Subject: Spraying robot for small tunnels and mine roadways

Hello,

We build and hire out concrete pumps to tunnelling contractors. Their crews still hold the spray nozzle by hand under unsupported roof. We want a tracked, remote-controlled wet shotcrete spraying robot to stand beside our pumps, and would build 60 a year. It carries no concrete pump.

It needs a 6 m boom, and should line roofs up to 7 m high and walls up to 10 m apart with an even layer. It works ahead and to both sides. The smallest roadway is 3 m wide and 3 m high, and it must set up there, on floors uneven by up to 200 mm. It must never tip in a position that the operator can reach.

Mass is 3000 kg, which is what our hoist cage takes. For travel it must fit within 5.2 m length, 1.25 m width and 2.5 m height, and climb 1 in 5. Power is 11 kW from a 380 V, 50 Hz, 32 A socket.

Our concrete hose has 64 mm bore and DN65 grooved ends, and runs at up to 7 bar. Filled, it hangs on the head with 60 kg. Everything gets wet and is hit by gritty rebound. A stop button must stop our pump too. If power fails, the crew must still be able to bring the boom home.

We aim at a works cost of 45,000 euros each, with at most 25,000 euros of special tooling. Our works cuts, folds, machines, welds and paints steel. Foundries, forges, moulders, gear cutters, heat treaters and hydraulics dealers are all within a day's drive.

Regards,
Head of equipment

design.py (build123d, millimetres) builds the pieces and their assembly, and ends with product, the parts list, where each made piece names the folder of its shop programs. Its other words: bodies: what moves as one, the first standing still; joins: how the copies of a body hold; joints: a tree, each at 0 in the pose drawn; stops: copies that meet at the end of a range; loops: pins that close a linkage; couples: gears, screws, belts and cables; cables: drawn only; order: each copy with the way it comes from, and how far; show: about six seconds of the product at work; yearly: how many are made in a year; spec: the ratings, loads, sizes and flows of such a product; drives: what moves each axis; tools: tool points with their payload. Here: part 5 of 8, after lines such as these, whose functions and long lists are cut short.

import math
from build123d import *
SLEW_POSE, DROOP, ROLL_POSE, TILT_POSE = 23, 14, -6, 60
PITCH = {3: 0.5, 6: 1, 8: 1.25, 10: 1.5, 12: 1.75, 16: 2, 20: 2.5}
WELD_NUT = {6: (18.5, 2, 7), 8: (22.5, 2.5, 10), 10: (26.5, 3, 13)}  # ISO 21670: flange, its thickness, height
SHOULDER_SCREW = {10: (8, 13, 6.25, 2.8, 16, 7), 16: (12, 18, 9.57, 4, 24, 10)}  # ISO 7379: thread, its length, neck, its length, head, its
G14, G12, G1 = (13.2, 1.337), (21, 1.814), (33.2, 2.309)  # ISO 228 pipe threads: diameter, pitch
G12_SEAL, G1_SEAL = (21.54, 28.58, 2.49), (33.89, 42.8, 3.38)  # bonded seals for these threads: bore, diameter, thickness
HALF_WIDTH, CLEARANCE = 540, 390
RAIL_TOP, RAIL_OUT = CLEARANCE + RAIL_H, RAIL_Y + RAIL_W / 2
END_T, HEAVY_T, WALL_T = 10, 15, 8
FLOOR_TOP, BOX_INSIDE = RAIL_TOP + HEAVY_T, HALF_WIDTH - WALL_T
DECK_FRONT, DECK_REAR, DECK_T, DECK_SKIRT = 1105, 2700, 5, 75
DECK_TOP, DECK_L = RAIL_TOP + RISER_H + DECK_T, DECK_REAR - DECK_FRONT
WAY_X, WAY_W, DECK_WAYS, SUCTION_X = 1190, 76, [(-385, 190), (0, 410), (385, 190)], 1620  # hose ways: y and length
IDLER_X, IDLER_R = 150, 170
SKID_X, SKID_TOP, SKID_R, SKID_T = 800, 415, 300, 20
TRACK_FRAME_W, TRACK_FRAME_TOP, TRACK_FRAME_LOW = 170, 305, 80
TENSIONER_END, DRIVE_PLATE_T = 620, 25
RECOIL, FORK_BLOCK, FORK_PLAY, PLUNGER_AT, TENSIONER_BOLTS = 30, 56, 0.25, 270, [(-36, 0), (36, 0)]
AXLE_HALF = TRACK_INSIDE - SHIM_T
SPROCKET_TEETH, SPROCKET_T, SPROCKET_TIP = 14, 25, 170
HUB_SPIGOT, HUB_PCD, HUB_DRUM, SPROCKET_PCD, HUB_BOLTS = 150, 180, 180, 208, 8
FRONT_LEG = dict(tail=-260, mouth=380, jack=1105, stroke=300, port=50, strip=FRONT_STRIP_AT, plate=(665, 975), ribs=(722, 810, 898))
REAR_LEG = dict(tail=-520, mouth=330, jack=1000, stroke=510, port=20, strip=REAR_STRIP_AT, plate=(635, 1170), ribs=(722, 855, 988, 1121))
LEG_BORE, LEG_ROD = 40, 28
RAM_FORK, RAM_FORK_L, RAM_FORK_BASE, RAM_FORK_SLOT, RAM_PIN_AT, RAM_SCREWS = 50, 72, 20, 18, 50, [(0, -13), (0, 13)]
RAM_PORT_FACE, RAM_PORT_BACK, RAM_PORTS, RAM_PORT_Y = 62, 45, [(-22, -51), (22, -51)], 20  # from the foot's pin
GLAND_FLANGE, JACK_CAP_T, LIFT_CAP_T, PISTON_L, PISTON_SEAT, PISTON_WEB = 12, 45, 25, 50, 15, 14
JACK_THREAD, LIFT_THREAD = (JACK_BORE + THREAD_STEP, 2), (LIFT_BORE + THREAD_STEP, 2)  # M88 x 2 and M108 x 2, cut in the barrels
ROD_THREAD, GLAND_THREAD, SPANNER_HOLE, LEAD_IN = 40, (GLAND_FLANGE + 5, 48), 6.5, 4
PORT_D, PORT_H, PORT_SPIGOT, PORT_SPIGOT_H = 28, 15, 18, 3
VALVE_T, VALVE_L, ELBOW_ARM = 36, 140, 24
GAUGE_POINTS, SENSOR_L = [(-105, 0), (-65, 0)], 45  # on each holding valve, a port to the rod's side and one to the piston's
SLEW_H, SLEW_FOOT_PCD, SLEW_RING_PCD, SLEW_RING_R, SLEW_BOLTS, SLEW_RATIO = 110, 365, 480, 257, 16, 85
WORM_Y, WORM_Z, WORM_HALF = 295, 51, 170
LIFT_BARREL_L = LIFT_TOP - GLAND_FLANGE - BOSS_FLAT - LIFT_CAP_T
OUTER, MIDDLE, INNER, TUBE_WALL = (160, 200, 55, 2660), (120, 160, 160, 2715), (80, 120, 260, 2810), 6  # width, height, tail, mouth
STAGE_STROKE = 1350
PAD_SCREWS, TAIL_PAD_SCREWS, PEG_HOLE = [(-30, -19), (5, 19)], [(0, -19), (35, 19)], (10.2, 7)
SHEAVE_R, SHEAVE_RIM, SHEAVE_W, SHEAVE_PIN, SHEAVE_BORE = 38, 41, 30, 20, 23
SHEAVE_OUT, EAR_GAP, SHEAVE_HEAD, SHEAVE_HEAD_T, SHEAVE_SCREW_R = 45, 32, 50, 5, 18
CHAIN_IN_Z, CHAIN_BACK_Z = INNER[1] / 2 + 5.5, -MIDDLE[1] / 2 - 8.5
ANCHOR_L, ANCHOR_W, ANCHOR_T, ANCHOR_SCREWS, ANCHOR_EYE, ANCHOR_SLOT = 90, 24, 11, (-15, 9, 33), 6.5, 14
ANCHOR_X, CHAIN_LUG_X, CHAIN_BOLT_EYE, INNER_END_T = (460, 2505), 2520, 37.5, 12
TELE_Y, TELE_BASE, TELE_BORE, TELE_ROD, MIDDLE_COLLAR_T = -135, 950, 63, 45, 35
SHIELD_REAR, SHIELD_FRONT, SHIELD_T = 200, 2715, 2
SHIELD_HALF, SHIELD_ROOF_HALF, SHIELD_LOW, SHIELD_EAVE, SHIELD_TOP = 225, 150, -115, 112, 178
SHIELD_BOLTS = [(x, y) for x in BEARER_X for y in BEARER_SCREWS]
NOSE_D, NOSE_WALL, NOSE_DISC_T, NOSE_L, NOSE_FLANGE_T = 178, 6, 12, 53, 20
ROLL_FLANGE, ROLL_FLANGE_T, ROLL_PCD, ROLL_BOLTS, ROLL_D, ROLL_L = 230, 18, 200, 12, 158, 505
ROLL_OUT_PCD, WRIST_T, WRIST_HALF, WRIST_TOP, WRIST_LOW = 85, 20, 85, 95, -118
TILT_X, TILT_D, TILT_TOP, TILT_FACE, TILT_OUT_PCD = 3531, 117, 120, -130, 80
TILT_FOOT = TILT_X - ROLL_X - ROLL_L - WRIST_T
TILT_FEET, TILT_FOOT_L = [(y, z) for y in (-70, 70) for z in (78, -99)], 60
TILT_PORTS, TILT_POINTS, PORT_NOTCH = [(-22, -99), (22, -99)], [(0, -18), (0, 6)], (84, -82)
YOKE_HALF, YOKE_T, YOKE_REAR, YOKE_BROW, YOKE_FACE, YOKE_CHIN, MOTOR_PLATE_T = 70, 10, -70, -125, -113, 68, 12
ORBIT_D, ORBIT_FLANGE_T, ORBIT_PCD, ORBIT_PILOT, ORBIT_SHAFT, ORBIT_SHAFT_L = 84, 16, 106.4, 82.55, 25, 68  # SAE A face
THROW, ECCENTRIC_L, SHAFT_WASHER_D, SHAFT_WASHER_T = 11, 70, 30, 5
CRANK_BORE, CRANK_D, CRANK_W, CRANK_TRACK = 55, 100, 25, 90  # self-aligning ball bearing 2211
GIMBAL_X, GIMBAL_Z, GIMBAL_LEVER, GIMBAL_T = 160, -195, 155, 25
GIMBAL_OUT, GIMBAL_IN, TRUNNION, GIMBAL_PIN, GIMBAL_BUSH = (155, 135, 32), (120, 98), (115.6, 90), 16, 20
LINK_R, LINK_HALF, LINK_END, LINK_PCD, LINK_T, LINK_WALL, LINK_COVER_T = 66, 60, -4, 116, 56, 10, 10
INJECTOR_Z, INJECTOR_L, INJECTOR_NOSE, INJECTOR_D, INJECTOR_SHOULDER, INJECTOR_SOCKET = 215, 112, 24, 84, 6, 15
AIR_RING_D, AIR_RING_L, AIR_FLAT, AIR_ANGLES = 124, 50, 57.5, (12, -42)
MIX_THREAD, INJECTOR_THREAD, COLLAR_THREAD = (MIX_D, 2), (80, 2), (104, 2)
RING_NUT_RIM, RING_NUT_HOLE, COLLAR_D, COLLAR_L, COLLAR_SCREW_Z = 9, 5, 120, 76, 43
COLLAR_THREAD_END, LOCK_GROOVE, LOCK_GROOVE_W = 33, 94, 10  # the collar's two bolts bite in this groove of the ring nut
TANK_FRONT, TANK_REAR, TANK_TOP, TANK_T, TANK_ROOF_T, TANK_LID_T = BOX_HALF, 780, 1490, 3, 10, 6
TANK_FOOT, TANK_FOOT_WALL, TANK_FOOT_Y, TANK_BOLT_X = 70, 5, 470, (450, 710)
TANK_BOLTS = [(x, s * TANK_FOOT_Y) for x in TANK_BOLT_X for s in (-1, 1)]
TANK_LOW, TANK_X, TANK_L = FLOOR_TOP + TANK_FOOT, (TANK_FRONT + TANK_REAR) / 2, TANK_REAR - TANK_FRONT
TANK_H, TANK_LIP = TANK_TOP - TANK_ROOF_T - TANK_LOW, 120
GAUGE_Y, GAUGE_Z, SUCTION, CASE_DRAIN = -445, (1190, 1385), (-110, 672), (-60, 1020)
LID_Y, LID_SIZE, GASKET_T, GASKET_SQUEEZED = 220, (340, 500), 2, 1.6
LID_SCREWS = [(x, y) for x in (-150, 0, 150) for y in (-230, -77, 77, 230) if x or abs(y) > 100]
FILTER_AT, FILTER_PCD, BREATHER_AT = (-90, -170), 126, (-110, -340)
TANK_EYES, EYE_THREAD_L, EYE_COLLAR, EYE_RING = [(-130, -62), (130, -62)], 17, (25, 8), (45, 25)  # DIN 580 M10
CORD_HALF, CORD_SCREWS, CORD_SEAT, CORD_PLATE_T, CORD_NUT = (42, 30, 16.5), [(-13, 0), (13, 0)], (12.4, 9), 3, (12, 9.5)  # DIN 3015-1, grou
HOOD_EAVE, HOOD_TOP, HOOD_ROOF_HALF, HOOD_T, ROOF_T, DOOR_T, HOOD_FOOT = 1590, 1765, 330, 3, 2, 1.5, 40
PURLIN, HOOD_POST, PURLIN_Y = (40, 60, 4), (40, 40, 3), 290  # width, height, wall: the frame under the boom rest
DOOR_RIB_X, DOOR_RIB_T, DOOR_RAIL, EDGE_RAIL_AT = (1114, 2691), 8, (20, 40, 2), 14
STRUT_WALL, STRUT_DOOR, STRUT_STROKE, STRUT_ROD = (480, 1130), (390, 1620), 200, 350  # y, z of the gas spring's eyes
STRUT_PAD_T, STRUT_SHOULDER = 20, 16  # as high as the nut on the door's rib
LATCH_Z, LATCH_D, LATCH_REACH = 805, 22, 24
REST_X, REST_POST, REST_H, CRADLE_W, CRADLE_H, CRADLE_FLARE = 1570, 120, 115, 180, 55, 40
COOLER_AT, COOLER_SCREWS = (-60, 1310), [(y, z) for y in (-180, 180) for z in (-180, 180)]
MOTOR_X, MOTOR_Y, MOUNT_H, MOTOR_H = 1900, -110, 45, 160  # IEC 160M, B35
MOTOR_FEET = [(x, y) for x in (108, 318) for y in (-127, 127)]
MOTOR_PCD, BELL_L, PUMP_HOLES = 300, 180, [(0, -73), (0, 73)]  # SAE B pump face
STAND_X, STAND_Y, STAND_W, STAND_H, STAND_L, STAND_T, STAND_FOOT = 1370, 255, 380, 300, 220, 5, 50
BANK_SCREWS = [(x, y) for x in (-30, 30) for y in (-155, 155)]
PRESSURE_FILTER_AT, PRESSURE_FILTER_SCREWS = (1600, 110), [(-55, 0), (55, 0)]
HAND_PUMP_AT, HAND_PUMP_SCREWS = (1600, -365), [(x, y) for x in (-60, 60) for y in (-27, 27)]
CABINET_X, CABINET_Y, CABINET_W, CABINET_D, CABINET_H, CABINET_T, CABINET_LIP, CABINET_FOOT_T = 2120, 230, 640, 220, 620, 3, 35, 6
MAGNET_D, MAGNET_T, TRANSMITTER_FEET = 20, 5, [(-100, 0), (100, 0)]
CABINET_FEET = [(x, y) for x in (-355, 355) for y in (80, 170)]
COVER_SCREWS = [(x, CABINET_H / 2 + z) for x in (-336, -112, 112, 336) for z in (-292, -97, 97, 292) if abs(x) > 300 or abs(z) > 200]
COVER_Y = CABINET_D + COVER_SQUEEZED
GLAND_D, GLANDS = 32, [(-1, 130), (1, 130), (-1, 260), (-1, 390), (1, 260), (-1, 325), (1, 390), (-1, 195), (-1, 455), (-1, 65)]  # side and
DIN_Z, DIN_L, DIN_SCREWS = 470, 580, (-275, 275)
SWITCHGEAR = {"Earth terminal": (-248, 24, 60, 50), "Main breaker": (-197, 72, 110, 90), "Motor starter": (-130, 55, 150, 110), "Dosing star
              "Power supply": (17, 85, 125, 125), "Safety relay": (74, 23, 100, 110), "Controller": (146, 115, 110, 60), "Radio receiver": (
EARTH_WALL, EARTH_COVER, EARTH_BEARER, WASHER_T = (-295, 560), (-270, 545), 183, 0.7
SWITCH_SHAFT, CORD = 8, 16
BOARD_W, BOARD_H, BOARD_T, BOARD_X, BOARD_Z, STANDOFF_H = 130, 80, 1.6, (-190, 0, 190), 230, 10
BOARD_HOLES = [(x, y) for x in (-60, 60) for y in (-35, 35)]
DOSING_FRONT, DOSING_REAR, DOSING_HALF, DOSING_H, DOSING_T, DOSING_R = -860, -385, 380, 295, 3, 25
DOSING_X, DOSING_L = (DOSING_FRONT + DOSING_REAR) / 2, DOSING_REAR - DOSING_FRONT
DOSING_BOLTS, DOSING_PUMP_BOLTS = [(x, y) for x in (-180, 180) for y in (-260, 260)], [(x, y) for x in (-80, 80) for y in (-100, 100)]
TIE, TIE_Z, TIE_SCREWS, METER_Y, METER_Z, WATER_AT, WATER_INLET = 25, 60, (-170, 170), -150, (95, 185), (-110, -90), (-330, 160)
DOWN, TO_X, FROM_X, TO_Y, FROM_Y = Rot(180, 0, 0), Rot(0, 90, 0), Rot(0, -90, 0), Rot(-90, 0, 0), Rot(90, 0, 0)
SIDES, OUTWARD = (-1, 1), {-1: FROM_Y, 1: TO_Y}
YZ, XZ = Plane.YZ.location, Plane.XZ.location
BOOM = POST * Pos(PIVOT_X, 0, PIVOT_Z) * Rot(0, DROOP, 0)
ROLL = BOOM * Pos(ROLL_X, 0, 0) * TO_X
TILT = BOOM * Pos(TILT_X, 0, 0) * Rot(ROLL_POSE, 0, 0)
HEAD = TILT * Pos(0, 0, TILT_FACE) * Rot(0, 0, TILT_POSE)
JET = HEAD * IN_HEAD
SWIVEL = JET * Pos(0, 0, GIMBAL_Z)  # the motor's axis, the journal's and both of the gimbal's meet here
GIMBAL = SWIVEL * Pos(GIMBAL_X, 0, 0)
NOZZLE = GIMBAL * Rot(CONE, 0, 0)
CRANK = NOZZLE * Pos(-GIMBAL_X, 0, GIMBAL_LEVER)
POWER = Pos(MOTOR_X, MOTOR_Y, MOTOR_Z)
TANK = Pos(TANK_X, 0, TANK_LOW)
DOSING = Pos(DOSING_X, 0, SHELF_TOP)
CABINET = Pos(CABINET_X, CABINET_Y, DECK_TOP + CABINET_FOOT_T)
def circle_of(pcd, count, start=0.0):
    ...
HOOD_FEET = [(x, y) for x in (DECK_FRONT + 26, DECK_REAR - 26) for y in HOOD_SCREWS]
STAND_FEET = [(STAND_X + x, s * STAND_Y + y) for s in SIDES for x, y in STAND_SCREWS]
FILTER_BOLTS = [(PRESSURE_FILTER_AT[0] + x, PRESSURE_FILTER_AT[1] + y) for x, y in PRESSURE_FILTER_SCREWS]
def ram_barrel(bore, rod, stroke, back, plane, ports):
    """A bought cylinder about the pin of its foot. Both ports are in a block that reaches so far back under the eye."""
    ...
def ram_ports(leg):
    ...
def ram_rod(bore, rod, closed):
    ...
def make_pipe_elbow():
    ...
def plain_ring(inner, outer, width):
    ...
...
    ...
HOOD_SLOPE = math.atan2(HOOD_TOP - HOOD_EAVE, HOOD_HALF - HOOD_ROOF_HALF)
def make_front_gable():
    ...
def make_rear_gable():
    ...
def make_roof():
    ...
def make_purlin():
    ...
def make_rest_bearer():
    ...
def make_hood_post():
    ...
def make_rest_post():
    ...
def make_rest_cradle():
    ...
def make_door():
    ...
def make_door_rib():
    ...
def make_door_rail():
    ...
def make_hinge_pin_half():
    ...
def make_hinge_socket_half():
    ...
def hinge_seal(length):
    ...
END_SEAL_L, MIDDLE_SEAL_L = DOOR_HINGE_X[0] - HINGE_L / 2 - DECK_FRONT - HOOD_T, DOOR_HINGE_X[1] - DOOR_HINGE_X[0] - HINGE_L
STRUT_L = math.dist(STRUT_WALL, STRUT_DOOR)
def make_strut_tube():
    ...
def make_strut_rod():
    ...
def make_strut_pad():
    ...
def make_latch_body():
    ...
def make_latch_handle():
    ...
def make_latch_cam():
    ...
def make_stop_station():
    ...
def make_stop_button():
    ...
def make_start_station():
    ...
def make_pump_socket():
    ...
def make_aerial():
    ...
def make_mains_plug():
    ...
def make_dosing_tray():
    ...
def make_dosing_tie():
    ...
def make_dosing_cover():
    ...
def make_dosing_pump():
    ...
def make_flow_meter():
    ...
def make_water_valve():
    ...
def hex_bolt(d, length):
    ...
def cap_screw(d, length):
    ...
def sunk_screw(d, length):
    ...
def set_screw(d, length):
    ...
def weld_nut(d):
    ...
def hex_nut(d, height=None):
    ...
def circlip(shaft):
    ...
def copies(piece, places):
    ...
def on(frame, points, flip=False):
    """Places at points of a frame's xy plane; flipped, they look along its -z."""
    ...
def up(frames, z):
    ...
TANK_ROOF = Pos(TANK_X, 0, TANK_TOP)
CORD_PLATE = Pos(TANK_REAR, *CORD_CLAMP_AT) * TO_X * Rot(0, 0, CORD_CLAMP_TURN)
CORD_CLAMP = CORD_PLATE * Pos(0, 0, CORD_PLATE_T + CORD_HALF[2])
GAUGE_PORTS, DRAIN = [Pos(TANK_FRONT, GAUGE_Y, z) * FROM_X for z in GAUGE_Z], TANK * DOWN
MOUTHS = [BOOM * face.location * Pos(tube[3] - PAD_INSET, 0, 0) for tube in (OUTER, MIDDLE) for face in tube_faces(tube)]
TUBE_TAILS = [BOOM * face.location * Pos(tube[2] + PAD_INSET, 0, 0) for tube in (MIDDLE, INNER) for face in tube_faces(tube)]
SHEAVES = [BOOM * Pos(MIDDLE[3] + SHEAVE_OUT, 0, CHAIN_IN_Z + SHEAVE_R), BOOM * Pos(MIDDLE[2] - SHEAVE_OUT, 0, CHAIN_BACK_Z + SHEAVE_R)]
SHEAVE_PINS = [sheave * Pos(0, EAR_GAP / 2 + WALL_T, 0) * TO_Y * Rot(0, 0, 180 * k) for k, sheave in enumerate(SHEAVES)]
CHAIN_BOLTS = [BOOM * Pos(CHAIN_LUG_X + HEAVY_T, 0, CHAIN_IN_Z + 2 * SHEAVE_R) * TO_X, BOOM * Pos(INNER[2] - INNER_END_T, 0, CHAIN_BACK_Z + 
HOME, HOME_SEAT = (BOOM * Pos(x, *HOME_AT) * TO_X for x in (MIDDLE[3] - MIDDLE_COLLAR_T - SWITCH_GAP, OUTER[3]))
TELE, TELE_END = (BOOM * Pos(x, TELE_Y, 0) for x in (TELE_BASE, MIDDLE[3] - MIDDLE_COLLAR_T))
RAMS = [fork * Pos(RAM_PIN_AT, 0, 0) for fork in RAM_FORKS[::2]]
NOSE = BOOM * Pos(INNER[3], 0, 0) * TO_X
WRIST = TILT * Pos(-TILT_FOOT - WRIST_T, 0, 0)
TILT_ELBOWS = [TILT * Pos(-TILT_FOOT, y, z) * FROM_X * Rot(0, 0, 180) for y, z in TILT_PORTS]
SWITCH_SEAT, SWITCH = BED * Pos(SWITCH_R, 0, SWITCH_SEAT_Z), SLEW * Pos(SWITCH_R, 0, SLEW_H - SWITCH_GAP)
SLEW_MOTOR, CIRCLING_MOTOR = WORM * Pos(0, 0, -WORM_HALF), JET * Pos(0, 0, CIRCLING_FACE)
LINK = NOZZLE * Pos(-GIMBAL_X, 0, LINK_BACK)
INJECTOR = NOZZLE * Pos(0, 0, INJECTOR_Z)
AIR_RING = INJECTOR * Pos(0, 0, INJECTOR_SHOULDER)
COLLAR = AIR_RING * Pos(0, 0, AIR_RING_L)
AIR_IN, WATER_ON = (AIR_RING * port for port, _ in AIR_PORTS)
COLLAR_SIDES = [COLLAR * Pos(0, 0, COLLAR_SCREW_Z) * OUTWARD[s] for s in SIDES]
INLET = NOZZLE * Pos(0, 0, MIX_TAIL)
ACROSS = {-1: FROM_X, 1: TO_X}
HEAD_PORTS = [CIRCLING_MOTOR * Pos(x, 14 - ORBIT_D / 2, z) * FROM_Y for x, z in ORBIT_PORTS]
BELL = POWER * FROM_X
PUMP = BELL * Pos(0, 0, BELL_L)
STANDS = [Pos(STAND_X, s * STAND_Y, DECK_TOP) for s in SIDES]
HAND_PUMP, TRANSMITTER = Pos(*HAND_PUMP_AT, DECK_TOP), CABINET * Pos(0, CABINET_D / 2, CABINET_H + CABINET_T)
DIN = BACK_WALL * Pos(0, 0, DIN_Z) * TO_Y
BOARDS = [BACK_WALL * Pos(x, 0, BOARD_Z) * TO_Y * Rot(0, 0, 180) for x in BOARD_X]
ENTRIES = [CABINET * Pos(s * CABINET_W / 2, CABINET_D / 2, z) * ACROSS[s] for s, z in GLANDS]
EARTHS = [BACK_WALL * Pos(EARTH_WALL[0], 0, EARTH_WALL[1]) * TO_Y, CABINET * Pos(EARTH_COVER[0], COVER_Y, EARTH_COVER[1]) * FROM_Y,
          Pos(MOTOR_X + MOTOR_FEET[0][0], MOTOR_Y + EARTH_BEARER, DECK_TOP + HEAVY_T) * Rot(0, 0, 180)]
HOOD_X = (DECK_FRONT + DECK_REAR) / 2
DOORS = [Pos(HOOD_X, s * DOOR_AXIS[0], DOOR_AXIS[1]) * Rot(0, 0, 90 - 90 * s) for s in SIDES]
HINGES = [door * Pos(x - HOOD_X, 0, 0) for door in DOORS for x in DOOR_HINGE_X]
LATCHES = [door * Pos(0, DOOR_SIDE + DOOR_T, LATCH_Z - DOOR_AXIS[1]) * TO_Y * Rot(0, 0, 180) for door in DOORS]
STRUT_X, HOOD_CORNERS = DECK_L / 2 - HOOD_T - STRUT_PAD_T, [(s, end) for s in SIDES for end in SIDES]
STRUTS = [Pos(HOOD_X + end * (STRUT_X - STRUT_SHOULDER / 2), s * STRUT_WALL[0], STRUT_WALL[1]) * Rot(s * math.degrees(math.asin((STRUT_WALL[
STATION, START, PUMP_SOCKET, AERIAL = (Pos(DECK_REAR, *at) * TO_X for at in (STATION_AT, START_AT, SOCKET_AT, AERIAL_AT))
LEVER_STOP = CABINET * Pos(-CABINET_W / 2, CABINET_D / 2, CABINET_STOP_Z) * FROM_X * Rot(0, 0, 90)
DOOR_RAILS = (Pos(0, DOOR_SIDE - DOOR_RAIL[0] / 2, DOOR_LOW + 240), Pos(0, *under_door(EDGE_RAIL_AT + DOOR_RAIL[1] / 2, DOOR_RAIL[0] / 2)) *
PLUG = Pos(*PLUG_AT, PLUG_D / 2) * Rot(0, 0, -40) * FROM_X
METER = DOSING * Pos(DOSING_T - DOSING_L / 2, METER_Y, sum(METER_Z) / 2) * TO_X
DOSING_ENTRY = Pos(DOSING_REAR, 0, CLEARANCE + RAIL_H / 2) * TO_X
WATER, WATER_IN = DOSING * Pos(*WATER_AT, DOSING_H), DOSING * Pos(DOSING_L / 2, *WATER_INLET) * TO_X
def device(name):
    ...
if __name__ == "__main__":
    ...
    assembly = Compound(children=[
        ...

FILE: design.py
        *copies(make_tail_ear(), [SHEAVES[1] * Pos(0, s * (EAR_GAP + WALL_T) / 2, 0) for s in SIDES]),  # Tail ear
        *copies(make_sheave(), [sheave * XZ for sheave in SHEAVES]),  # Sheave
        *copies(plain_ring(SHEAVE_PIN + 0.03, SHEAVE_BORE, SHEAVE_W), [sheave * XZ * Pos(0, 0, -SHEAVE_W / 2) for sheave in SHEAVES]),  # Sheave bush
        *copies(make_sheave_pin(), SHEAVE_PINS),  # Sheave pin
        *copies(cap_screw(6, 12), [pin * Pos(-SHEAVE_SCREW_R, 0, SHEAVE_HEAD_T) for pin in SHEAVE_PINS]),  # Sheave pin screw, thread lock
        BOOM * make_inner_tube(),  # Inner tube-1
        BOOM * Pos(INNER[2] - INNER_END_T, 0, 0) * make_inner_end(),  # Inner end-1
        *copies(make_chain_anchor(), [BOOM * Pos(ANCHOR_X[0], 0, INNER[1] / 2) * Rot(0, 0, 180), BOOM * Pos(ANCHOR_X[1], 0, TUBE_WALL - OUTER[1] / 2)]),  # Chain anchor
        *copies(hex_bolt(8, 16), on(BOOM * Pos(ANCHOR_X[1], 0, -OUTER[1] / 2), [(x, 0) for x in ANCHOR_SCREWS], True)),  # Anchor screw
        *copies(make_chain_bolt(), CHAIN_BOLTS),  # Chain bolt
        *copies(hex_nut(12), [*CHAIN_BOLTS, CHAIN_BOLTS[0] * Pos(0, 0, -HEAVY_T) * DOWN]),  # Chain nut
        *copies(make_mouth_pad(), [mouth * Pos(0, 0, -TUBE_WALL) * DOWN for mouth in MOUTHS]),  # Mouth pad
        *copies(sunk_screw(6, 16), [p for mouth in MOUTHS for p in on(mouth, PAD_SCREWS)]),  # Mouth pad screw
        *copies(make_tail_pad(), TUBE_TAILS),  # Tail pad
        *copies(cap_screw(6, 6), [p for tail in TUBE_TAILS for p in on(tail, TAIL_PAD_SCREWS)]),  # Tail pad screw, thread lock
        RAMS[4] * ram_barrel(TELE_BORE, TELE_ROD, STAGE_STROKE, RAM_PORT_BACK, Plane.YZ.offset(-RAM_PORT_BACK), RAM_PORTS),  # Telescope barrel-1
        RAMS[4] * ram_rod(TELE_BORE, TELE_ROD, MIDDLE[3] - MIDDLE_COLLAR_T - TELE_BASE - 2 * RAM_PIN_AT),  # Telescope rod-1
        *copies(hex_bolt(12, 40), on(TELE * Pos(-SKID_T, 0, 0) * YZ, RAM_SCREWS, True)),  # Telescope foot bolt
        *copies(hex_bolt(12, 55), on(TELE_END * Pos(MIDDLE_COLLAR_T, 0, 0) * YZ, RAM_SCREWS)),  # Telescope end bolt
        BOOM * Pos(SHIELD_REAR, 0, 0) * make_shield(),  # Shield-1
        *copies(hex_bolt(8, 16), on(BOOM * Pos(0, 0, SHIELD_TOP), SHIELD_BOLTS)),  # Shield bolt
        NOSE * make_nose_disc(),  # Nose disc-1
        NOSE * Pos(0, 0, NOSE_DISC_T) * make_nose_tube(),  # Nose tube-1
        ROLL * Pos(0, 0, -NOSE_FLANGE_T) * make_nose_flange(),  # Nose flange-1

        ROLL * make_roll_housing(),  # Roll actuator housing-1
        *copies(cap_screw(12, 35), on(ROLL * Pos(0, 0, ROLL_FLANGE_T), circle_of(ROLL_PCD, ROLL_BOLTS, 15))),  # Roll flange screw
        ROLL * Rot(0, 0, ROLL_POSE) * make_roll_shaft(),  # Roll actuator shaft-1
        WRIST * make_wrist_plate(),  # Wrist plate-1
        *copies(cap_screw(12, 40), on(WRIST * Pos(WRIST_T, 0, 0) * YZ, circle_of(ROLL_OUT_PCD, 6))),  # Wrist screw
        TILT * make_tilt_housing(),  # Tilt actuator housing-1
        *copies(cap_screw(12, 80), on(TILT * Pos(TILT_FOOT_L - TILT_FOOT, 0, 0) * YZ, TILT_FEET)),  # Tilt foot screw
        TILT * Rot(0, 0, TILT_POSE) * make_tilt_shaft(),  # Tilt actuator shaft-1
        *copies(make_test_coupling(), on(TILT * Pos(TILT_D / 2 - 2, 0, 0) * YZ, TILT_POINTS)),  # Test coupling
        *copies(make_pipe_elbow(), TILT_ELBOWS),  # Port elbow
        *copies(hose_tail(G14[0], 19, 100), HEAD_PORTS),  # Oil fitting
        HEAD * make_yoke_top(),  # Yoke top-1
        *copies(sunk_screw(10, 25), on(HEAD * Pos(0, 0, -YOKE_T), circle_of(TILT_OUT_PCD, 6), True)),  # Yoke screw
        JET * Pos(0, 0, YOKE_FACE - MOTOR_PLATE_T) * make_yoke_face(),  # Yoke face-1
        *copies(make_yoke_cheek(), [HEAD * Pos(0, s * (YOKE_HALF + WALL_T / 2), 0) for s in SIDES]),  # Yoke cheek
        CIRCLING_MOTOR * orbital_motor(133, 4),  # Circling motor-1
        CIRCLING_MOTOR * Rot(0, 0, 180) * orbital_shaft(133),  # Circling motor shaft-1
        *copies(hex_bolt(10, 30), on(CIRCLING_MOTOR, circle_of(ORBIT_PCD, 4))),  # Circling motor screw
        CRANK * Pos(0, 0, -GIMBAL_LEVER) * Rot(0, 0, -90) * make_eccentric(),  # Eccentric-1
        JET * Pos(0, 0, ECCENTRIC_Z + ECCENTRIC_L) * make_shaft_washer(),  # Shaft washer-1
        JET * Pos(0, 0, ECCENTRIC_Z + ECCENTRIC_L + SHAFT_WASHER_T) * sunk_screw(8, 30),  # Shaft bolt, thread lock-1
        CRANK * make_crank_inner_ring(),  # Crank bearing inner ring-1
        CRANK * make_crank_outer_ring(),  # Crank bearing outer ring-1
        CRANK * Pos(0, 0, CRANK_W / 2) * circlip(CRANK_BORE),  # Crank circlip-1
        LINK * make_nozzle_link(),  # Nozzle link-1
        LINK * make_crank_seal(),  # Crank seal-1
        LINK * Pos(0, 0, LINK_T) * make_link_cover(),  # Link cover-1
        *copies(hex_bolt(6, 20), on(LINK * Pos(0, 0, LINK_T + LINK_COVER_T), LINK_SCREWS)),  # Link screw
        GIMBAL * make_gimbal_ring(),  # Gimbal ring-1
        *copies(flanged_bush(WALL_T), [SWIVEL * Pos(0, s * YOKE_HALF, 0) * OUTWARD[-s] for s in SIDES]),  # Cheek bush
        *copies(shoulder_screw(GIMBAL_PIN, 12), [SWIVEL * Pos(0, s * GIMBAL_OUT[1] / 2, 0) * OUTWARD[s] for s in SIDES]),  # Gimbal screw
        *copies(flanged_bush(17), [GIMBAL * Pos(s * GIMBAL_IN[0] / 2, 0, 0) * ACROSS[-s] for s in SIDES]),  # Ring bush
        *copies(shoulder_screw(GIMBAL_PIN, 20), [NOZZLE * Pos(s * TRUNNION[0] / 2, 0, 0) * ACROSS[s] for s in SIDES]),  # Trunnion screw
        NOZZLE * make_trunnion_block(),  # Trunnion block-1
        INLET * make_mixing_tube(),  # Mixing tube-1
        INJECTOR * make_injector(),  # Injector-1
        INJECTOR * Pos(0, 0, INJECTOR_RINGS[0]) * o_ring(INJECTOR_LANDS[0] - 5, 3),  # Rear injector O-ring-1
        INJECTOR * Pos(0, 0, INJECTOR_RINGS[1]) * o_ring(INJECTOR_LANDS[1] - 5, 3),  # Front injector O-ring-1
        AIR_RING * make_air_ring(),  # Air ring-1
        AIR_IN * plain_ring(*G1_SEAL),  # Air port seal-1
        WATER_ON * plain_ring(*G12_SEAL),  # Water port seal-1
        AIR_IN * Pos(0, 0, G1_SEAL[2]) * hose_tail(G1[0], 41, 55, 16),  # Air hose tail-1
        *copies(hose_tail(G12[0], 27, 40, 14), [WATER_ON * Pos(0, 0, G12_SEAL[2]), WATER_IN]),  # Water hose tail
        COLLAR * make_ring_nut(),  # Ring nut-1
        COLLAR * make_nozzle_collar(),  # Nozzle collar-1
        *copies(hex_bolt(8, 20), up(COLLAR_SIDES, LOCK_GROOVE / 2 + 20)),  # Nozzle clamp bolt
        *copies(hex_nut(8, 4), up(COLLAR_SIDES, COLLAR_D / 2)),  # Nozzle clamp nut
        COLLAR * Pos(0, 0, COLLAR_SEAT) * make_nozzle(),  # Nozzle-1
        INLET * make_hose_elbow(),  # Hose elbow-1
        *copies(make_coupling_half(), [INLET, INLET * Rot(0, 0, 180)]),  # Coupling half
        *copies(hex_bolt(10, 40), [INLET * Pos(s * COUPLING_BOLT_X, COUPLING_EAR, 0) * TO_Y for s in SIDES]),  # Coupling bolt
        *copies(hex_nut(10), [INLET * Pos(s * COUPLING_BOLT_X, -COUPLING_EAR, 0) * FROM_Y for s in SIDES]),  # Coupling nut

        TANK * make_tank_shell(),  # Tank shell-1
        TANK * Pos(TANK_L / 2 - TANK_T, 0, TANK_LIP) * make_tank_back(),  # Tank back-1
        *copies(make_tank_end(), [TANK * Pos(0, s * (HALF_WIDTH - TANK_T / 2), 0) for s in SIDES]),  # Tank end
        TANK * Pos(0, SUCTION[0] - 45, TANK_T) * make_tank_baffle(),  # Tank baffle-1
        *copies(make_tank_foot(), [TANK * Pos(0, s * TANK_FOOT_Y, -TANK_FOOT / 2) for s in SIDES]),  # Tank foot
        *copies(weld_nut(10), on(Pos(0, 0, FLOOR_TOP + TANK_FOOT_WALL), TANK_BOLTS)),  # Tank foot nut
        TANK * Pos(0, 0, TANK_H) * make_tank_roof(),  # Tank roof-1
        Pos(TANK_REAR, *SUCTION) * TO_X * make_suction_socket(),  # Suction socket-1
        *copies(hex_bolt(10, 30), on(Pos(0, 0, RAIL_TOP), TANK_BOLTS, True)),  # Tank bolt
        TANK_ROOF * Pos(0, LID_Y, 0) * make_lid_gasket(),  # Lid gasket-1
        TANK_ROOF * Pos(0, LID_Y, GASKET_SQUEEZED) * make_tank_lid(),  # Tank lid-1
        *copies(hex_bolt(8, 16), on(TANK_ROOF * Pos(0, LID_Y, GASKET_SQUEEZED + TANK_LID_T), LID_SCREWS)),  # Lid bolt
        TANK_ROOF * Pos(*FILTER_AT) * make_return_filter(),  # Return filter-1
        *copies(cap_screw(8, 20), on(TANK_ROOF * Pos(0, 0, 10), FILTER_SCREWS)),  # Return filter screw
        TANK_ROOF * Pos(*BREATHER_AT) * make_breather(),  # Breather-1
        *copies(make_eye_bolt(), on(TANK_ROOF, TANK_EYES)),  # Tank eye
        Pos(TANK_FRONT - PORT_H, GAUGE_Y, sum(GAUGE_Z) / 2) * FROM_X * make_sight_gauge(),  # Sight gauge-1
        DRAIN * Pos(0, 0, PORT_H) * make_drain_plug(),  # Drain plug-1
        CORD_PLATE * make_cord_clamp_plate(),  # Cord clamp plate-1
        *copies(make_cord_clamp_half(), [CORD_CLAMP * DOWN, CORD_CLAMP]),  # Cord clamp half
        *copies(cap_screw(6, 25), on(CORD_CLAMP * Pos(0, 0, CORD_HALF[2] - CORD_SEAT[1]), CORD_SCREWS)),  # Cord clamp screw

        *copies(make_motor_mount(), on(POWER * Pos(0, 0, -MOTOR_H - MOUNT_H), MOTOR_FEET)),  # Motor mount
        POWER * make_motor(),  # Pump motor-1
        POWER * make_motor_rotor(),  # Pump motor rotor-1
        *copies(hex_bolt(12, 35), on(POWER * Pos(0, 0, 20 - MOTOR_H), MOTOR_FEET)),  # Motor foot bolt
        BELL * make_shaft_coupling(),  # Shaft coupling-1
        BELL * Pos(0, -21 - 16, 85) * FROM_Y * set_screw(8, 16),  # Coupling set screw-1
        BELL * make_bell_housing(),  # Bell housing-1
        *copies(hex_bolt(16, 35), on(BELL * Pos(0, 0, -16), circle_of(MOTOR_PCD, 4, 45), True)),  # Bell bolt
        PUMP * make_pump(),  # Oil pump-1
        PUMP * make_pump_rotor(),  # Oil pump rotor-1
        *copies(cap_screw(12, 35), on(PUMP * Pos(0, 0, 15), PUMP_HOLES)),  # Pump screw
        Pos(SUCTION_X, SUCTION[0], DECK_TOP) * make_grommet(),  # Suction hose grommet-1
        *copies(edge_trim(DECK_WAYS[0][1]), [Pos(WAY_X, y, DECK_TOP) for y, _ in DECK_WAYS[::2]]),  # Side grommet
        Pos(WAY_X, 0, DECK_TOP) * edge_trim(DECK_WAYS[1][1]),  # Middle grommet-1
        *copies(make_valve_stand(), STANDS),  # Valve stand
        *copies(weld_nut(8), [p for stand in up(STANDS, STAND_H - STAND_T) for p in on(stand, BANK_SCREWS, True)]),  # Stand nut
        *copies(hex_bolt(8, 20), on(Pos(0, 0, DECK_TOP + STAND_T), STAND_FEET)),  # Stand bolt
        STANDS[0] * Pos(0, 0, STAND_H) * make_boom_valve_bank(),  # Boom valve bank-1
        STANDS[1] * Pos(0, 0, STAND_H) * make_valve_bank(),  # Leg valve bank-1
        *copies(cap_screw(8, 25), [p for stand in up(STANDS, STAND_H + 12) for p in on(stand, BANK_SCREWS)]),  # Valve bank screw
        Pos(*PRESSURE_FILTER_AT, DECK_TOP) * make_pressure_filter(),  # Pressure filter-1
        *copies(hex_bolt(8, 25), on(Pos(0, 0, DECK_TOP + 8), FILTER_BOLTS)),  # Pressure filter bolt
        HAND_PUMP * make_hand_pump(),  # Hand pump-1
        *copies(cap_screw(8, 25), on(HAND_PUMP * Pos(0, 0, 8), HAND_PUMP_SCREWS)),  # Hand pump screw
        Pos(DECK_REAR - HOOD_T, *COOLER_AT) * FROM_X * make_oil_cooler(),  # Oil cooler-1
        *copies(hex_bolt(8, 16), on(Pos(DECK_REAR, *COOLER_AT) * YZ, COOLER_SCREWS)),  # Cooler bolt

        CABINET * make_cabinet_body(),  # Cabinet body-1
        CABINET * Pos(0, CABINET_D - CABINET_T, 0) * make_cabinet_flange(),  # Cabinet flange-1
        *copies(weld_nut(6), [*on(CABINET * Pos(0, CABINET_D - CABINET_T, 0) * XZ, COVER_SCREWS), *on(LEVER_STOP * Pos(0, 0, -CABINET_T), circle_of(96, 2), True)]),  # Cabinet nut
        *copies(weld_nut(6), on(CABINET * XZ, [(x, DIN_Z) for x in DIN_SCREWS])),  # DIN rail nut
        CABINET * Pos(0, 0, -CABINET_FOOT_T) * make_cabinet_foot(),  # Cabinet foot-1
        CABINET * Pos(0, 0, CABINET_H) * make_cabinet_roof(),  # Cabinet roof-1
        *copies(hex_bolt(8, 20), on(CABINET, CABINET_FEET)),  # Cabinet bolt
        CABINET * Pos(0, CABINET_D, 0) * make_cabinet_gasket(),  # Cabinet gasket-1
        CABINET * Pos(0, COVER_Y, 0) * make_cabinet_cover(),  # Cabinet cover-1
        *copies(cap_screw(6, 16), on(CABINET * Pos(0, COVER_Y + CABINET_T, 0) * XZ, COVER_SCREWS, True)),  # Cabinet cover screw
        DIN * make_din_rail(),  # DIN rail-1
        *copies(cap_screw(6, 12), on(DIN * Pos(0, 0, 1), [(x, 0) for x in DIN_SCREWS])),  # DIN rail screw
        DIN * Pos(SWITCHGEAR["Main breaker"][0], 0, 0) * make_main_breaker(),  # Main breaker-1
        DIN * Pos(SWITCHGEAR["Main breaker"][0], 0, COVER_Y) * make_switch_handle(),  # Main switch handle-1
        device("Earth terminal"),  # Earth terminal-1
        device("Motor starter"),  # Motor starter-1
        device("Dosing starter"),  # Dosing starter-1
        device("Phase relay"),  # Phase relay-1
        device("Power supply"),  # Power supply-1
        device("Safety relay"),  # Safety relay-1
        device("Controller"),  # Controller-1
        device("Radio receiver"),  # Radio receiver-1
        TRANSMITTER * make_radio_transmitter(),  # Radio transmitter-1
        *copies(make_magnet(), on(TRANSMITTER, TRANSMITTER_FEET)),  # Transmitter magnet
        *copies(make_standoff(), [p for board in BOARDS for p in on(board, BOARD_HOLES)]),  # Standoff
        *copies(make_driver_board(), up(BOARDS, STANDOFF_H)),  # Valve driver board
        *copies(cap_screw(3, 6), [p for board in up(BOARDS, STANDOFF_H + BOARD_T) for p in on(board, BOARD_HOLES)]),  # Board screw
        *copies(cable_gland(CORD), ENTRIES[:2]),  # Cord grip
        *copies(cable_gland(21), [*ENTRIES[2:], DOSING_ENTRY]),  # Cable gland
        *copies(lock_nut(GLAND_D, 36), [entry * Pos(0, 0, -CABINET_T) * DOWN for entry in (*ENTRIES, DOSING_ENTRY)]),  # Gland nut
        *copies(weld_nut(6), [earth * DOWN for earth in up(EARTHS[:2], -CABINET_T)]),  # Earth nut
        *copies(make_earth_lug(), EARTHS),  # Earth lug
        *copies(plain_ring(6.4, 11, WASHER_T), up(EARTHS, 1)),  # Earth washer
        *copies(hex_bolt(6, 12), up(EARTHS, 1 + WASHER_T)),  # Earth screw

        Pos(DECK_FRONT, 0, DECK_TOP) * make_front_gable(),  # Front gable-1
        Pos(DECK_REAR, 0, DECK_TOP) * Rot(0, 0, 180) * make_rear_gable(),  # Rear gable-1
        *copies(weld_nut(6), [p for at in up([STATION, PUMP_SOCKET, START], -HOOD_T) for p in on(at, circle_of(96, 2), True)]),  # Gable nut
        *copies(hex_bolt(8, 20), on(Pos(0, 0, DECK_TOP + HOOD_T), HOOD_FEET)),  # Hood bolt
        *copies(make_purlin(), [Pos(HOOD_X, s * PURLIN_Y, HOOD_TOP - PURLIN[1] / 2) for s in SIDES]),  # Purlin
        *copies(make_hood_post(), [Pos(HOOD_X + end * (DECK_L / 2 - 27), s * PURLIN_Y, DECK_TOP + HOOD_T) for end, s in HOOD_CORNERS]),  # Hood post
        *copies(make_rest_bearer(), [Pos(REST_X + s * (REST_POST - PURLIN[0] + 20) / 2, 0, HOOD_TOP - PURLIN[1] / 2) * Rot(0, 0, 90) for s in SIDES]),  # Rest bearer
        Pos(HOOD_X, 0, HOOD_TOP) * make_roof(),  # Roof-1
        Pos(REST_X, 0, HOOD_TOP + ROOF_T) * make_rest_post(),  # Rest post-1
        Pos(REST_X, 0, HOOD_TOP + ROOF_T + REST_H) * make_rest_cradle(),  # Rest cradle-1
        *copies(make_strut_pad(), [Pos(HOOD_X + end * (STRUT_X + STRUT_PAD_T / 2) - STRUT_PAD_T / 2, s * STRUT_WALL[0], STRUT_WALL[1]) for s, end in HOOD_CORNERS]),  # Strut pad
        *copies(make_door(), DOORS),  # Door
        *copies(make_door_rib(), [door * Pos(x - HOOD_X, 0, 0) for door in DOORS for x in DOOR_RIB_X]),  # Door rib
        *copies(weld_nut(8), [Pos(HOOD_X + end * (STRUT_X + WELD_NUT[8][2]), s * STRUT_DOOR[0], STRUT_DOOR[1]) * ACROSS[-end] for s, end in HOOD_CORNERS]),  # Door rib nut
        *copies(make_door_rail(), [door * rail for door in DOORS for rail in DOOR_RAILS]),  # Door rail
        *copies(make_hinge_pin_half(), HINGES),  # Hinge pin half
        *copies(make_hinge_socket_half(), [hinge * Rot(-math.degrees(HOOD_SLOPE), 0, 0) for hinge in HINGES]),  # Hinge socket half
        *copies(hinge_seal(END_SEAL_L), [door * Pos(s * (DECK_L / 2 - HOOD_T - END_SEAL_L / 2), 0, 0) for door in DOORS for s in SIDES]),  # End hinge seal
        *copies(hinge_seal(MIDDLE_SEAL_L), DOORS),  # Middle hinge seal
        *copies(make_strut_tube(), STRUTS),  # Gas spring tube
        *copies(make_strut_rod(), up(STRUTS, STRUT_L)),  # Gas spring rod
        *copies(shoulder_screw(10, STRUT_SHOULDER), [Pos(HOOD_X + end * STRUT_X, s * y, z) * ACROSS[-end] for s, end in HOOD_CORNERS for y, z in (STRUT_WALL, STRUT_DOOR)]),  # Gas spring screw
        *copies(make_latch_body(), LATCHES),  # Latch body
        *copies(lock_nut(LATCH_D, 27), [latch * Pos(0, 0, -DOOR_T) * DOWN for latch in LATCHES]),  # Latch nut
        *copies(make_latch_handle(), LATCHES),  # Latch handle
        *copies(make_latch_cam(), LATCHES),  # Latch cam
        *copies(make_stop_station(), [STATION, LEVER_STOP]),  # Stop station
        *copies(make_stop_button(), [STATION, LEVER_STOP]),  # Emergency stop button
        START * make_start_station(),  # Start station-1
        PUMP_SOCKET * make_pump_socket(),  # Pump socket-1
        AERIAL * make_aerial(),  # Aerial-1
        *copies(lock_nut(12, 17), [AERIAL * Pos(0, 0, -HOOD_T) * DOWN, SWITCH_SEAT, SWITCH_SEAT * Pos(0, 0, -DECK_T) * DOWN, HOME_SEAT, HOME_SEAT * Pos(0, 0, -HEAVY_T) * DOWN]),  # Panel nut
        PLUG * make_mains_plug(),  # Mains plug-1
        *copies(cap_screw(6, 16), [p for at in up([STATION, PUMP_SOCKET, START], 4) for p in on(at, circle_of(96, 2))]),  # Rear panel screw
        *copies(cap_screw(6, 16), on(LEVER_STOP * Pos(0, 0, 4), circle_of(96, 2))),  # Stop station screw

        DOSING * make_dosing_tray(),  # Dosing tray-1
        *copies(make_dosing_tie(), [DOSING * Pos(0, s * (DOSING_HALF - DOSING_T - TIE / 2), TIE_Z) for s in SIDES]),  # Dosing tie
        *copies(hex_bolt(10, 20), on(DOSING * Pos(0, 0, DOSING_T), DOSING_BOLTS)),  # Dosing tray bolt
        DOSING * Pos(0, 0, DOSING_T) * make_dosing_pump(),  # Dosing pump-1
        *copies(hex_bolt(8, 25), on(DOSING * Pos(0, 0, DOSING_T + 8), DOSING_PUMP_BOLTS)),  # Dosing pump bolt
        METER * make_flow_meter(),  # Flow meter-1
        *copies(cap_screw(6, 16), on(DOSING * Pos(-DOSING_L / 2, 0, 0) * YZ, [(METER_Y, z) for z in METER_Z], True)),  # Flow meter screw
        DOSING * make_dosing_cover(),  # Dosing cover-1
        *copies(cap_screw(8, 20), [DOSING * Pos(x, s * DOSING_HALF, TIE_Z) * OUTWARD[s] for s in SIDES for x in TIE_SCREWS]),  # Dosing cover screw
        WATER * make_water_valve(),  # Water valve-1
        *copies(lock_nut(G12[0], 27), [port * Pos(0, 0, -DOSING_T) * DOWN for port in (WATER, WATER_IN)]),  # Back nut
    ])


# ---------------------------------------------------------------- Words for the product
ORANGE, BLUE, BLACK, GREY, STEEL, ZINC = "#d9931e paint", "#0b62b5 paint", "#17181a paint", "#75695f paint", "steel", "zinc steel"
S355, S235, DC01, C45, CRMO = "structural steel S355", "mild steel S235", "steel DC01", "steel C45", "alloy steel 42CrMo4"
X, Y, Z = Vector(1, 0, 0), Vector(0, 1, 0), Vector(0, 0, 1)
WORLD = Location()


def at(frame, x=0.0, y=0.0, z=0.0):
    return [round(v, 3) for v in (frame * Pos(x, y, z)).position]


def way(frame, direction):
    return [round(v, 6) for v in (frame * Pos(direction)).position - frame.position]


def nth(name, k, each=1):
    """The k-th set of so many copies, counted from 1."""
    return [f"{name}-{n}" for n in range((k - 1) * each + 1, k * each + 1)]


def first(name, count):
    return nth(name, 1, count)


def numbered(k, *names):
    return [f"{name}-{k}" for name in names]


def made(material, finish, *names, **more):
    return {name: {"folder": name.lower().replace(" ", "_"), "material": material, "finish": finish, **more} for name in names}


def unit(name, finish, grams=None, *threads, **more):
    entry = {"bought": name, "finish": finish, **more}
    if grams:
        entry["grams"] = grams
    if threads:
        entry["threads"] = [thread for some in threads for thread in some]
    return entry


def standard(size, *names):
    return {name: {"bought": size} for name in names}


def plated(size, *names):
    return {name: {"bought": size, "finish": ZINC} for name in names}


def thread(size, frame, points, start, end, male=False):
    """Threads along a frame's z, at points of its xy plane."""
    d, pitch = size if isinstance(size, tuple) else (size, PITCH[size])
    return [{"male": male, "d": d, "pitch": pitch, "from": at(frame, x, y, start), "to": at(frame, x, y, end)} for x, y in points]


def stud(size, start, end):
    return thread(size, WORLD, [(0, 0)], start, end, True)


def socket(size, start, end):
    return thread(size, WORLD, [(0, 0)], start, end)


def joined(how, one, *others):
    return [[one, other, how] for other in others]


def welded(one, *others):
    return joined("weld", one, *others)


def put(names, frame=None, direction=Z, travel=60, **more):
    step = {"put": [names] if isinstance(names, str) else list(names), **more}
    return {**step, "from": way(frame, direction), "travel": travel} if frame else step


def group(name, *steps):
    return {"group": name, "steps": list(steps)}


def joint(name, kind, parent, child, frame, axis, span_=None, **more):
    entry = {"name": name, "type": kind, "on": parent, "moves": child, "at": at(frame), "axis": way(frame, axis), **more}
    return {**entry, "range": list(span_)} if span_ else entry


HANDS, CORNERS = ("left", "right"), ("left front", "right front", "left rear", "right rear")
STRUT_NAMES = [f"{hand} {end} strut" for hand in HANDS for end in ("front", "rear")]
TRAVEL_DRIVE = "hydraulic travel motor with planetary gearbox 45:1 and spring brake, 2500 N m, 21 MPa"
IDLER_UNIT, ROLLER_UNIT = "track idler 340 with sliding fork, recoil spring and grease tensioner", "track roller 120 x 140, oil filled"
SLEW_DRIVE = "slew drive 17 inch, self-locking worm gearbox 85:1 with four-point ball bearing, 10 kN m, tilting moment 135 kN m"
SLEW_ORBIT, HEAD_ORBIT = "hydraulic orbital motor 100 cm3, SAE A, 190 N m", "hydraulic orbital motor 50 cm3, four-bolt flange, 90 N m"
ROLL_UNIT = "hydraulic helical rotary actuator 360 deg with bearings and holding valve, 1300 N m"
TILT_UNIT = "hydraulic helical rotary actuator 240 deg with bearings and holding valve, 650 N m"
MAIN_MOTOR, MAIN_PUMP = "induction motor IEC 160M B35, 380 V 11 kW 1460 rpm, 72 N m", "hydraulic axial piston pump 28 cm3, load sensing with torque limiter, SAE B, 21 MPa"
CRANK_BEARING, STRUT = "self-aligning ball bearing 2211-2RS, 55 x 100 x 25, sealed and greased for life", f"gas spring with eyes 10/22, stroke {STRUT_STROKE}, 650 N"
WELD_HINGE, LATCH, STOP_UNIT = "weld-on butt hinge 120 x 60 x 3", "quarter-turn cam latch with T handle", "emergency stop station 24 V, two NC contacts, IP65"
MAIN_SWITCH = "main switch and circuit breaker 3P 380 V 32 A with 30 mA residual trip and sealed door handle IP65"
PIN_LOCK, ENCODER = "stop lock with indexing arm, stud M8", "multi-turn absolute encoder 24 V with geared cam limit switches and lever coupling, IP67"
FRONT_RAM, REAR_RAM = (f"hydraulic cylinder {LEG_BORE}/{LEG_ROD} x {leg['stroke']} with spherical eyes for 20 mm pins, 21 MPa" for leg in (FRONT_LEG, REAR_LEG))
TELE_RAM = f"hydraulic cylinder {TELE_BORE}/{TELE_ROD} x {STAGE_STROKE} with double holding valve and spherical eyes for 20 mm pins, 21 MPa"
AXLE_ENDS = socket(16, AXLE_HALF, AXLE_HALF - 30) + socket(16, -AXLE_HALF, 30 - AXLE_HALF)
BARREL_THREAD_L = GLAND_THREAD[1] - GLAND_FLANGE + 5


def weld_nuts(d, *names):
    return {name: unit(f"flanged weld nut ISO 21670 M{d}", STEEL, None, socket(d, 0, WELD_NUT[d][2]), material=S235) for name in names}


def leg_ram_threads(leg):
    return thread(G14, WORLD, ram_ports(leg), -RAM_PORT_FACE, 14 - RAM_PORT_FACE)


def shoulder_thread(d):
    size, length, _, neck_l = SHOULDER_SCREW[d][:4]
    return stud(size, -neck_l, -length)


PIECES = {
    **made(S355, ORANGE, "Rail", "Bulkhead", "Nose plate", "Nose gusset", "Tail plate", "Shelf", "Shelf hanger", "Slew bed", "Slew seat", "Side plate", "Lower front wall", "Upper front wall", "Leg plate", "Sleeve cradle", "Deck riser", "Motor bearer",
           "Door striker", "Front sleeve", "Rear sleeve", "Sleeve end", "Mouth strap", "Hinge pad", "Beam strip", "Beam flange", "Front jack plate", "Rear jack plate", "Jack rib", "Jack cap", "Foot", "Port boss",
           "Post base", "Post cheek", "Post front", "Post back", "Foot eye", "Lift cap", "Rod eye", "Keeper", "Outer tube", "Heel plate", "Pivot boss", "Cylinder foot", "Switch lug", "Hose hanger",
           "Hose comb", "Foot gusset", "Lug gusset", "Outer collar",
           "Chain lug", "Middle tube", "Middle collar", "Head ear", "Tail ear", "Inner tube", "Nose disc", "Nose tube", "Nose flange", "Wrist plate", "Yoke top", "Yoke face", "Yoke cheek", "Nozzle link",
           "Link cover", "Gimbal ring", "Trunnion block", "Air ring", "Tank foot", "Suction socket"),
    **made(S235, ORANGE, "Deck", "Switch bracket", "Hose saddle", "Outer scraper plate", "Middle scraper plate", "Shield bearer", "Shield", "Tank shell", "Tank back", "Tank end", "Tank roof", "Tank lid"),
    **made(S355, BLACK, "Track frame", "Track cheek", "Fork guide", "Tensioner stop", "Belt skid", "Drive plate"),
    **made(S355, ORANGE, "Tail strap", folder="mouth_strap"),
    **made(S355, BLACK, "Track frame end", folder="tensioner_stop"),
    **made(S235, BLACK, "Valve stand", "Dosing tray", "Dosing tie", "Dosing cover"),
    **made(S235, BLUE, "Front gable", "Rear gable", "Purlin", "Hood post", "Rest bearer", "Roof", "Rest post", "Rest cradle", "Strut pad", "Door", "Door rib", "Door rail"),
    **made(S235, "light grey paint", "Cabinet body", "Cabinet flange", "Cabinet foot", "Cabinet roof", "Cabinet cover"),
    **made(S235, STEEL, "Tank baffle"),
    **made(S355, STEEL, "Chain anchor"),
    **made(S355, ZINC, "Ram fork"),
    **made(S355, ORANGE, "Front beam", folder="leg_beam"),
    **made(S355, GREY, "Rear beam", folder="leg_beam"),
    **made(S355, ORANGE, "Inner end", threads=thread(12, YZ, [(0, CHAIN_BACK_Z + 2 * SHEAVE_R)], 0, INNER_END_T)),
    **made(S355, ORANGE, "Jack barrel", threads=socket(JACK_THREAD, 0, BARREL_THREAD_L)),
    **made(S355, ORANGE, "Lift barrel", threads=socket(LIFT_THREAD, LIFT_BARREL_L, LIFT_BARREL_L - BARREL_THREAD_L)),
    **made("ductile iron", ORANGE, "Jack gland", threads=stud(JACK_THREAD, *GLAND_THREAD)),
    **made("ductile iron", ORANGE, "Lift gland", threads=stud(LIFT_THREAD, *GLAND_THREAD)),
    **made("ductile iron", "cast iron", "Jack piston", "Lift piston"),
    **made(S355, ORANGE, "Mixing tube", threads=stud(MIX_THREAD, MIX_L - INJECTOR_SOCKET - 1, MIX_L - 1)),
    **made(C45, ORANGE, "Injector", threads=stud(INJECTOR_THREAD, INJECTOR_SHOULDER + AIR_RING_L + 4.5, INJECTOR_L - INJECTOR_NOSE - 2) + socket(MIX_THREAD, -INJECTOR_SOCKET, -4)),
    **made(S355, ORANGE, "Ring nut", threads=socket(INJECTOR_THREAD, 0, COLLAR_SEAT) + stud(COLLAR_THREAD, RING_NUT_RIM + 4, COLLAR_THREAD_END - 2)),
    **made(S355, ORANGE, "Nozzle collar", threads=socket(COLLAR_THREAD, RING_NUT_RIM, COLLAR_THREAD_END)),
    **made("hardened shaft steel", "chrome", "Jack rod"),
    **made(C45, "chrome", "Lift rod"),
    **made("wear steel 450 HB", BLACK, "Sprocket"),
    **made(CRMO, STEEL, "Post pin", "Rod pin", "Eccentric", "Leg bush"),
    **made(C45, ZINC, "Stub pin", "Lock pin", "Ram pin", "Sheave pin", "Sheave"),
    **made("phosphor bronze", "bronze", "Pivot bush"),
    **made("PA6", "#e6dfc8 plastic", "Mouth pad", "Tail pad"),
    **made("TPU", "#c4dc4a plastic", "Nozzle"),
    **made("rubber NBR", "black rubber", "Lid gasket", "Outer scraper", "Middle scraper"),
    **made("foam", "black rubber", "Cabinet gasket"),
    **made("FR4", "green plastic", "Valve driver board"),

    "Travel motor": unit(TRAVEL_DRIVE, BLACK, 15000, thread(12, WORLD, circle_of(HUB_PCD, HUB_BOLTS), -TRACK_FRAME_W / 2, 23 - TRACK_FRAME_W / 2)),
    "Travel hub": unit(TRAVEL_DRIVE, BLACK, 18000, thread(12, WORLD, circle_of(SPROCKET_PCD, HUB_BOLTS), -SPROCKET_T / 2, -SPROCKET_T / 2 - 20)),
    "Idler fork": unit(IDLER_UNIT, BLACK, 7500),
    "Track tensioner": unit(IDLER_UNIT, BLACK, 6500, thread(12, YZ, [(z, y) for y, z in TENSIONER_BOLTS], TENSIONER_END - IDLER_X, TENSIONER_END - IDLER_X - 20)),
    "Idler": unit(IDLER_UNIT, BLACK, 14000),
    "Axle shim": unit("shim washer 17 x 45 x 1", STEEL, 11),
    "Roller axle": unit(ROLLER_UNIT, BLACK, 1300, AXLE_ENDS),
    "Roller": unit(ROLLER_UNIT, BLACK, 5200),
    "Track belt": unit("rubber track 230 x 72, steel cored", "black rubber", 58000, material="rubber"),
    "Hinge shim": unit("shim ring 50 x 62 x 1, steel, DIN 988", STEEL, 8),
    "Front ram barrel": unit(FRONT_RAM, BLACK, 4300, leg_ram_threads(FRONT_LEG)),
    "Front ram rod": unit(FRONT_RAM, "chrome", 3900),
    "Rear ram barrel": unit(REAR_RAM, BLACK, 5600, leg_ram_threads(REAR_LEG)),
    "Rear ram rod": unit(REAR_RAM, "chrome", 3600),
    "Telescope barrel": unit(TELE_RAM, ORANGE, 15000, thread(G14, YZ, RAM_PORTS, -RAM_PORT_BACK, 14 - RAM_PORT_BACK)),
    "Ram pin circlip": unit("shaft circlip DIN 471 20 x 1.2, groove 19 x 1.3", "blackened spring steel", 1.3, material="spring steel", flexible=True),
    "Port adaptor": unit("long straight adaptor G 1/4 with sealing ring, for a hose's swivel nut", ZINC, 110, stud(G14, 0, -12)),
    "Pin lock": unit(PIN_LOCK, ZINC, 60, stud(8, 0, -12)),
    "Pin lock arm": unit(PIN_LOCK, BLACK, 80),
    "Telescope rod": unit(TELE_RAM, "chrome", 20000),
    "Jack piston seal": unit("piston seal 80 x 66 x 12, double acting", "black rubber", 25, material="TPU"),
    "Lift piston seal": unit("piston seal 100 x 86 x 12, double acting", "black rubber", 32, material="TPU"),
    "Rod wiper": unit("wiper seal 56 x 64 x 5/8", "black rubber", 5, material="rubber NBR"),
    "Rod seal": unit("hydraulic rod seal 56 x 71 x 10, polyurethane u-cup, 400 bar", "blue rubber", 15, material="TPU"),
    **standard("ORING 78x3", "Jack gland O-ring"),
    **standard("ORING 98x3", "Lift gland O-ring"),
    **standard("ORING 55x3", "Piston O-ring"),
    "Jack gland back-up ring": unit("back-up ring 78.2 x 83 x 1.4, NBR 90 Shore A", "black rubber", 1, material="rubber NBR"),
    "Lift gland back-up ring": unit("back-up ring 98.2 x 103 x 1.4, NBR 90 Shore A", "black rubber", 1.3, material="rubber NBR"),
    "Piston back-up ring": unit("back-up ring 56 x 60.8 x 1.4, NBR 90 Shore A", "black rubber", 0.7, material="rubber NBR"),
    **standard("ORING 83x3", "Rear injector O-ring"),
    **standard("ORING 79x3", "Front injector O-ring"),
    "Holding valve": unit("hydraulic double holding valve G 1/4, banjo mounted, 35 MPa", ORANGE, 2300, thread(G14, WORLD, GAUGE_POINTS, VALVE_T, VALVE_T - 13)),
    "Jack pressure sensor": unit("pressure transmitter G 1/4, 0 to 25 MPa, 0.25 %, 24 V, CANopen in and out, IP67", "stainless steel", 90, stud(G14, 0, -12)),
    "Pipe elbow": unit("adjustable elbow fitting G 1/4 for 12 mm pipe", ORANGE, 90, stud(G14, 0, -9)),
    "Banjo bolt": unit("banjo bolt G 1/4 with bonded seals", ZINC, 55, stud(G14, -VALVE_T + 2, -VALVE_T - 12)),
    "Slew housing": unit(SLEW_DRIVE, ORANGE, 52000, thread(16, WORLD, circle_of(SLEW_FOOT_PCD, SLEW_BOLTS), 0, 32), thread(12, YZ, [(WORM_Y + s * ORBIT_PCD / 2, WORM_Z) for s in SIDES], WORM_HALF, WORM_HALF - 24)),
    "Slew ring": unit(SLEW_DRIVE, ORANGE, 38000, thread(16, WORLD, circle_of(SLEW_RING_PCD, SLEW_BOLTS, 180 / SLEW_BOLTS), SLEW_H, SLEW_H - 32)),
    "Slew worm": unit(SLEW_DRIVE, STEEL, 6000),
    "Slew motor": unit(SLEW_ORBIT, BLACK, 4800),
    "Slew motor shaft": unit(SLEW_ORBIT, STEEL, 1100),
    "Slew encoder": unit(ENCODER, "aluminium", 900),
    "Slew encoder shaft": unit(ENCODER, "stainless steel", 300),
    "Grease nipple": unit("grease nipple DIN 71412 A M10 x 1", ZINC, 6, stud((10, 1), 0, -6)),
    "Sheave bush": unit("wrapped plain bush 20 x 23 x 30", "bronze", 23),
    "Chain bolt": unit("leaf chain anchor bolt M12 for LL 0866", "blackened steel", 100, stud(12, -45, 20)),
    "Roll actuator housing": unit(ROLL_UNIT, ORANGE, 30000),
    "Roll actuator shaft": unit(ROLL_UNIT, ORANGE, 17000, thread(12, WORLD, circle_of(ROLL_OUT_PCD, 6, 30), ROLL_L, ROLL_L - 26)),
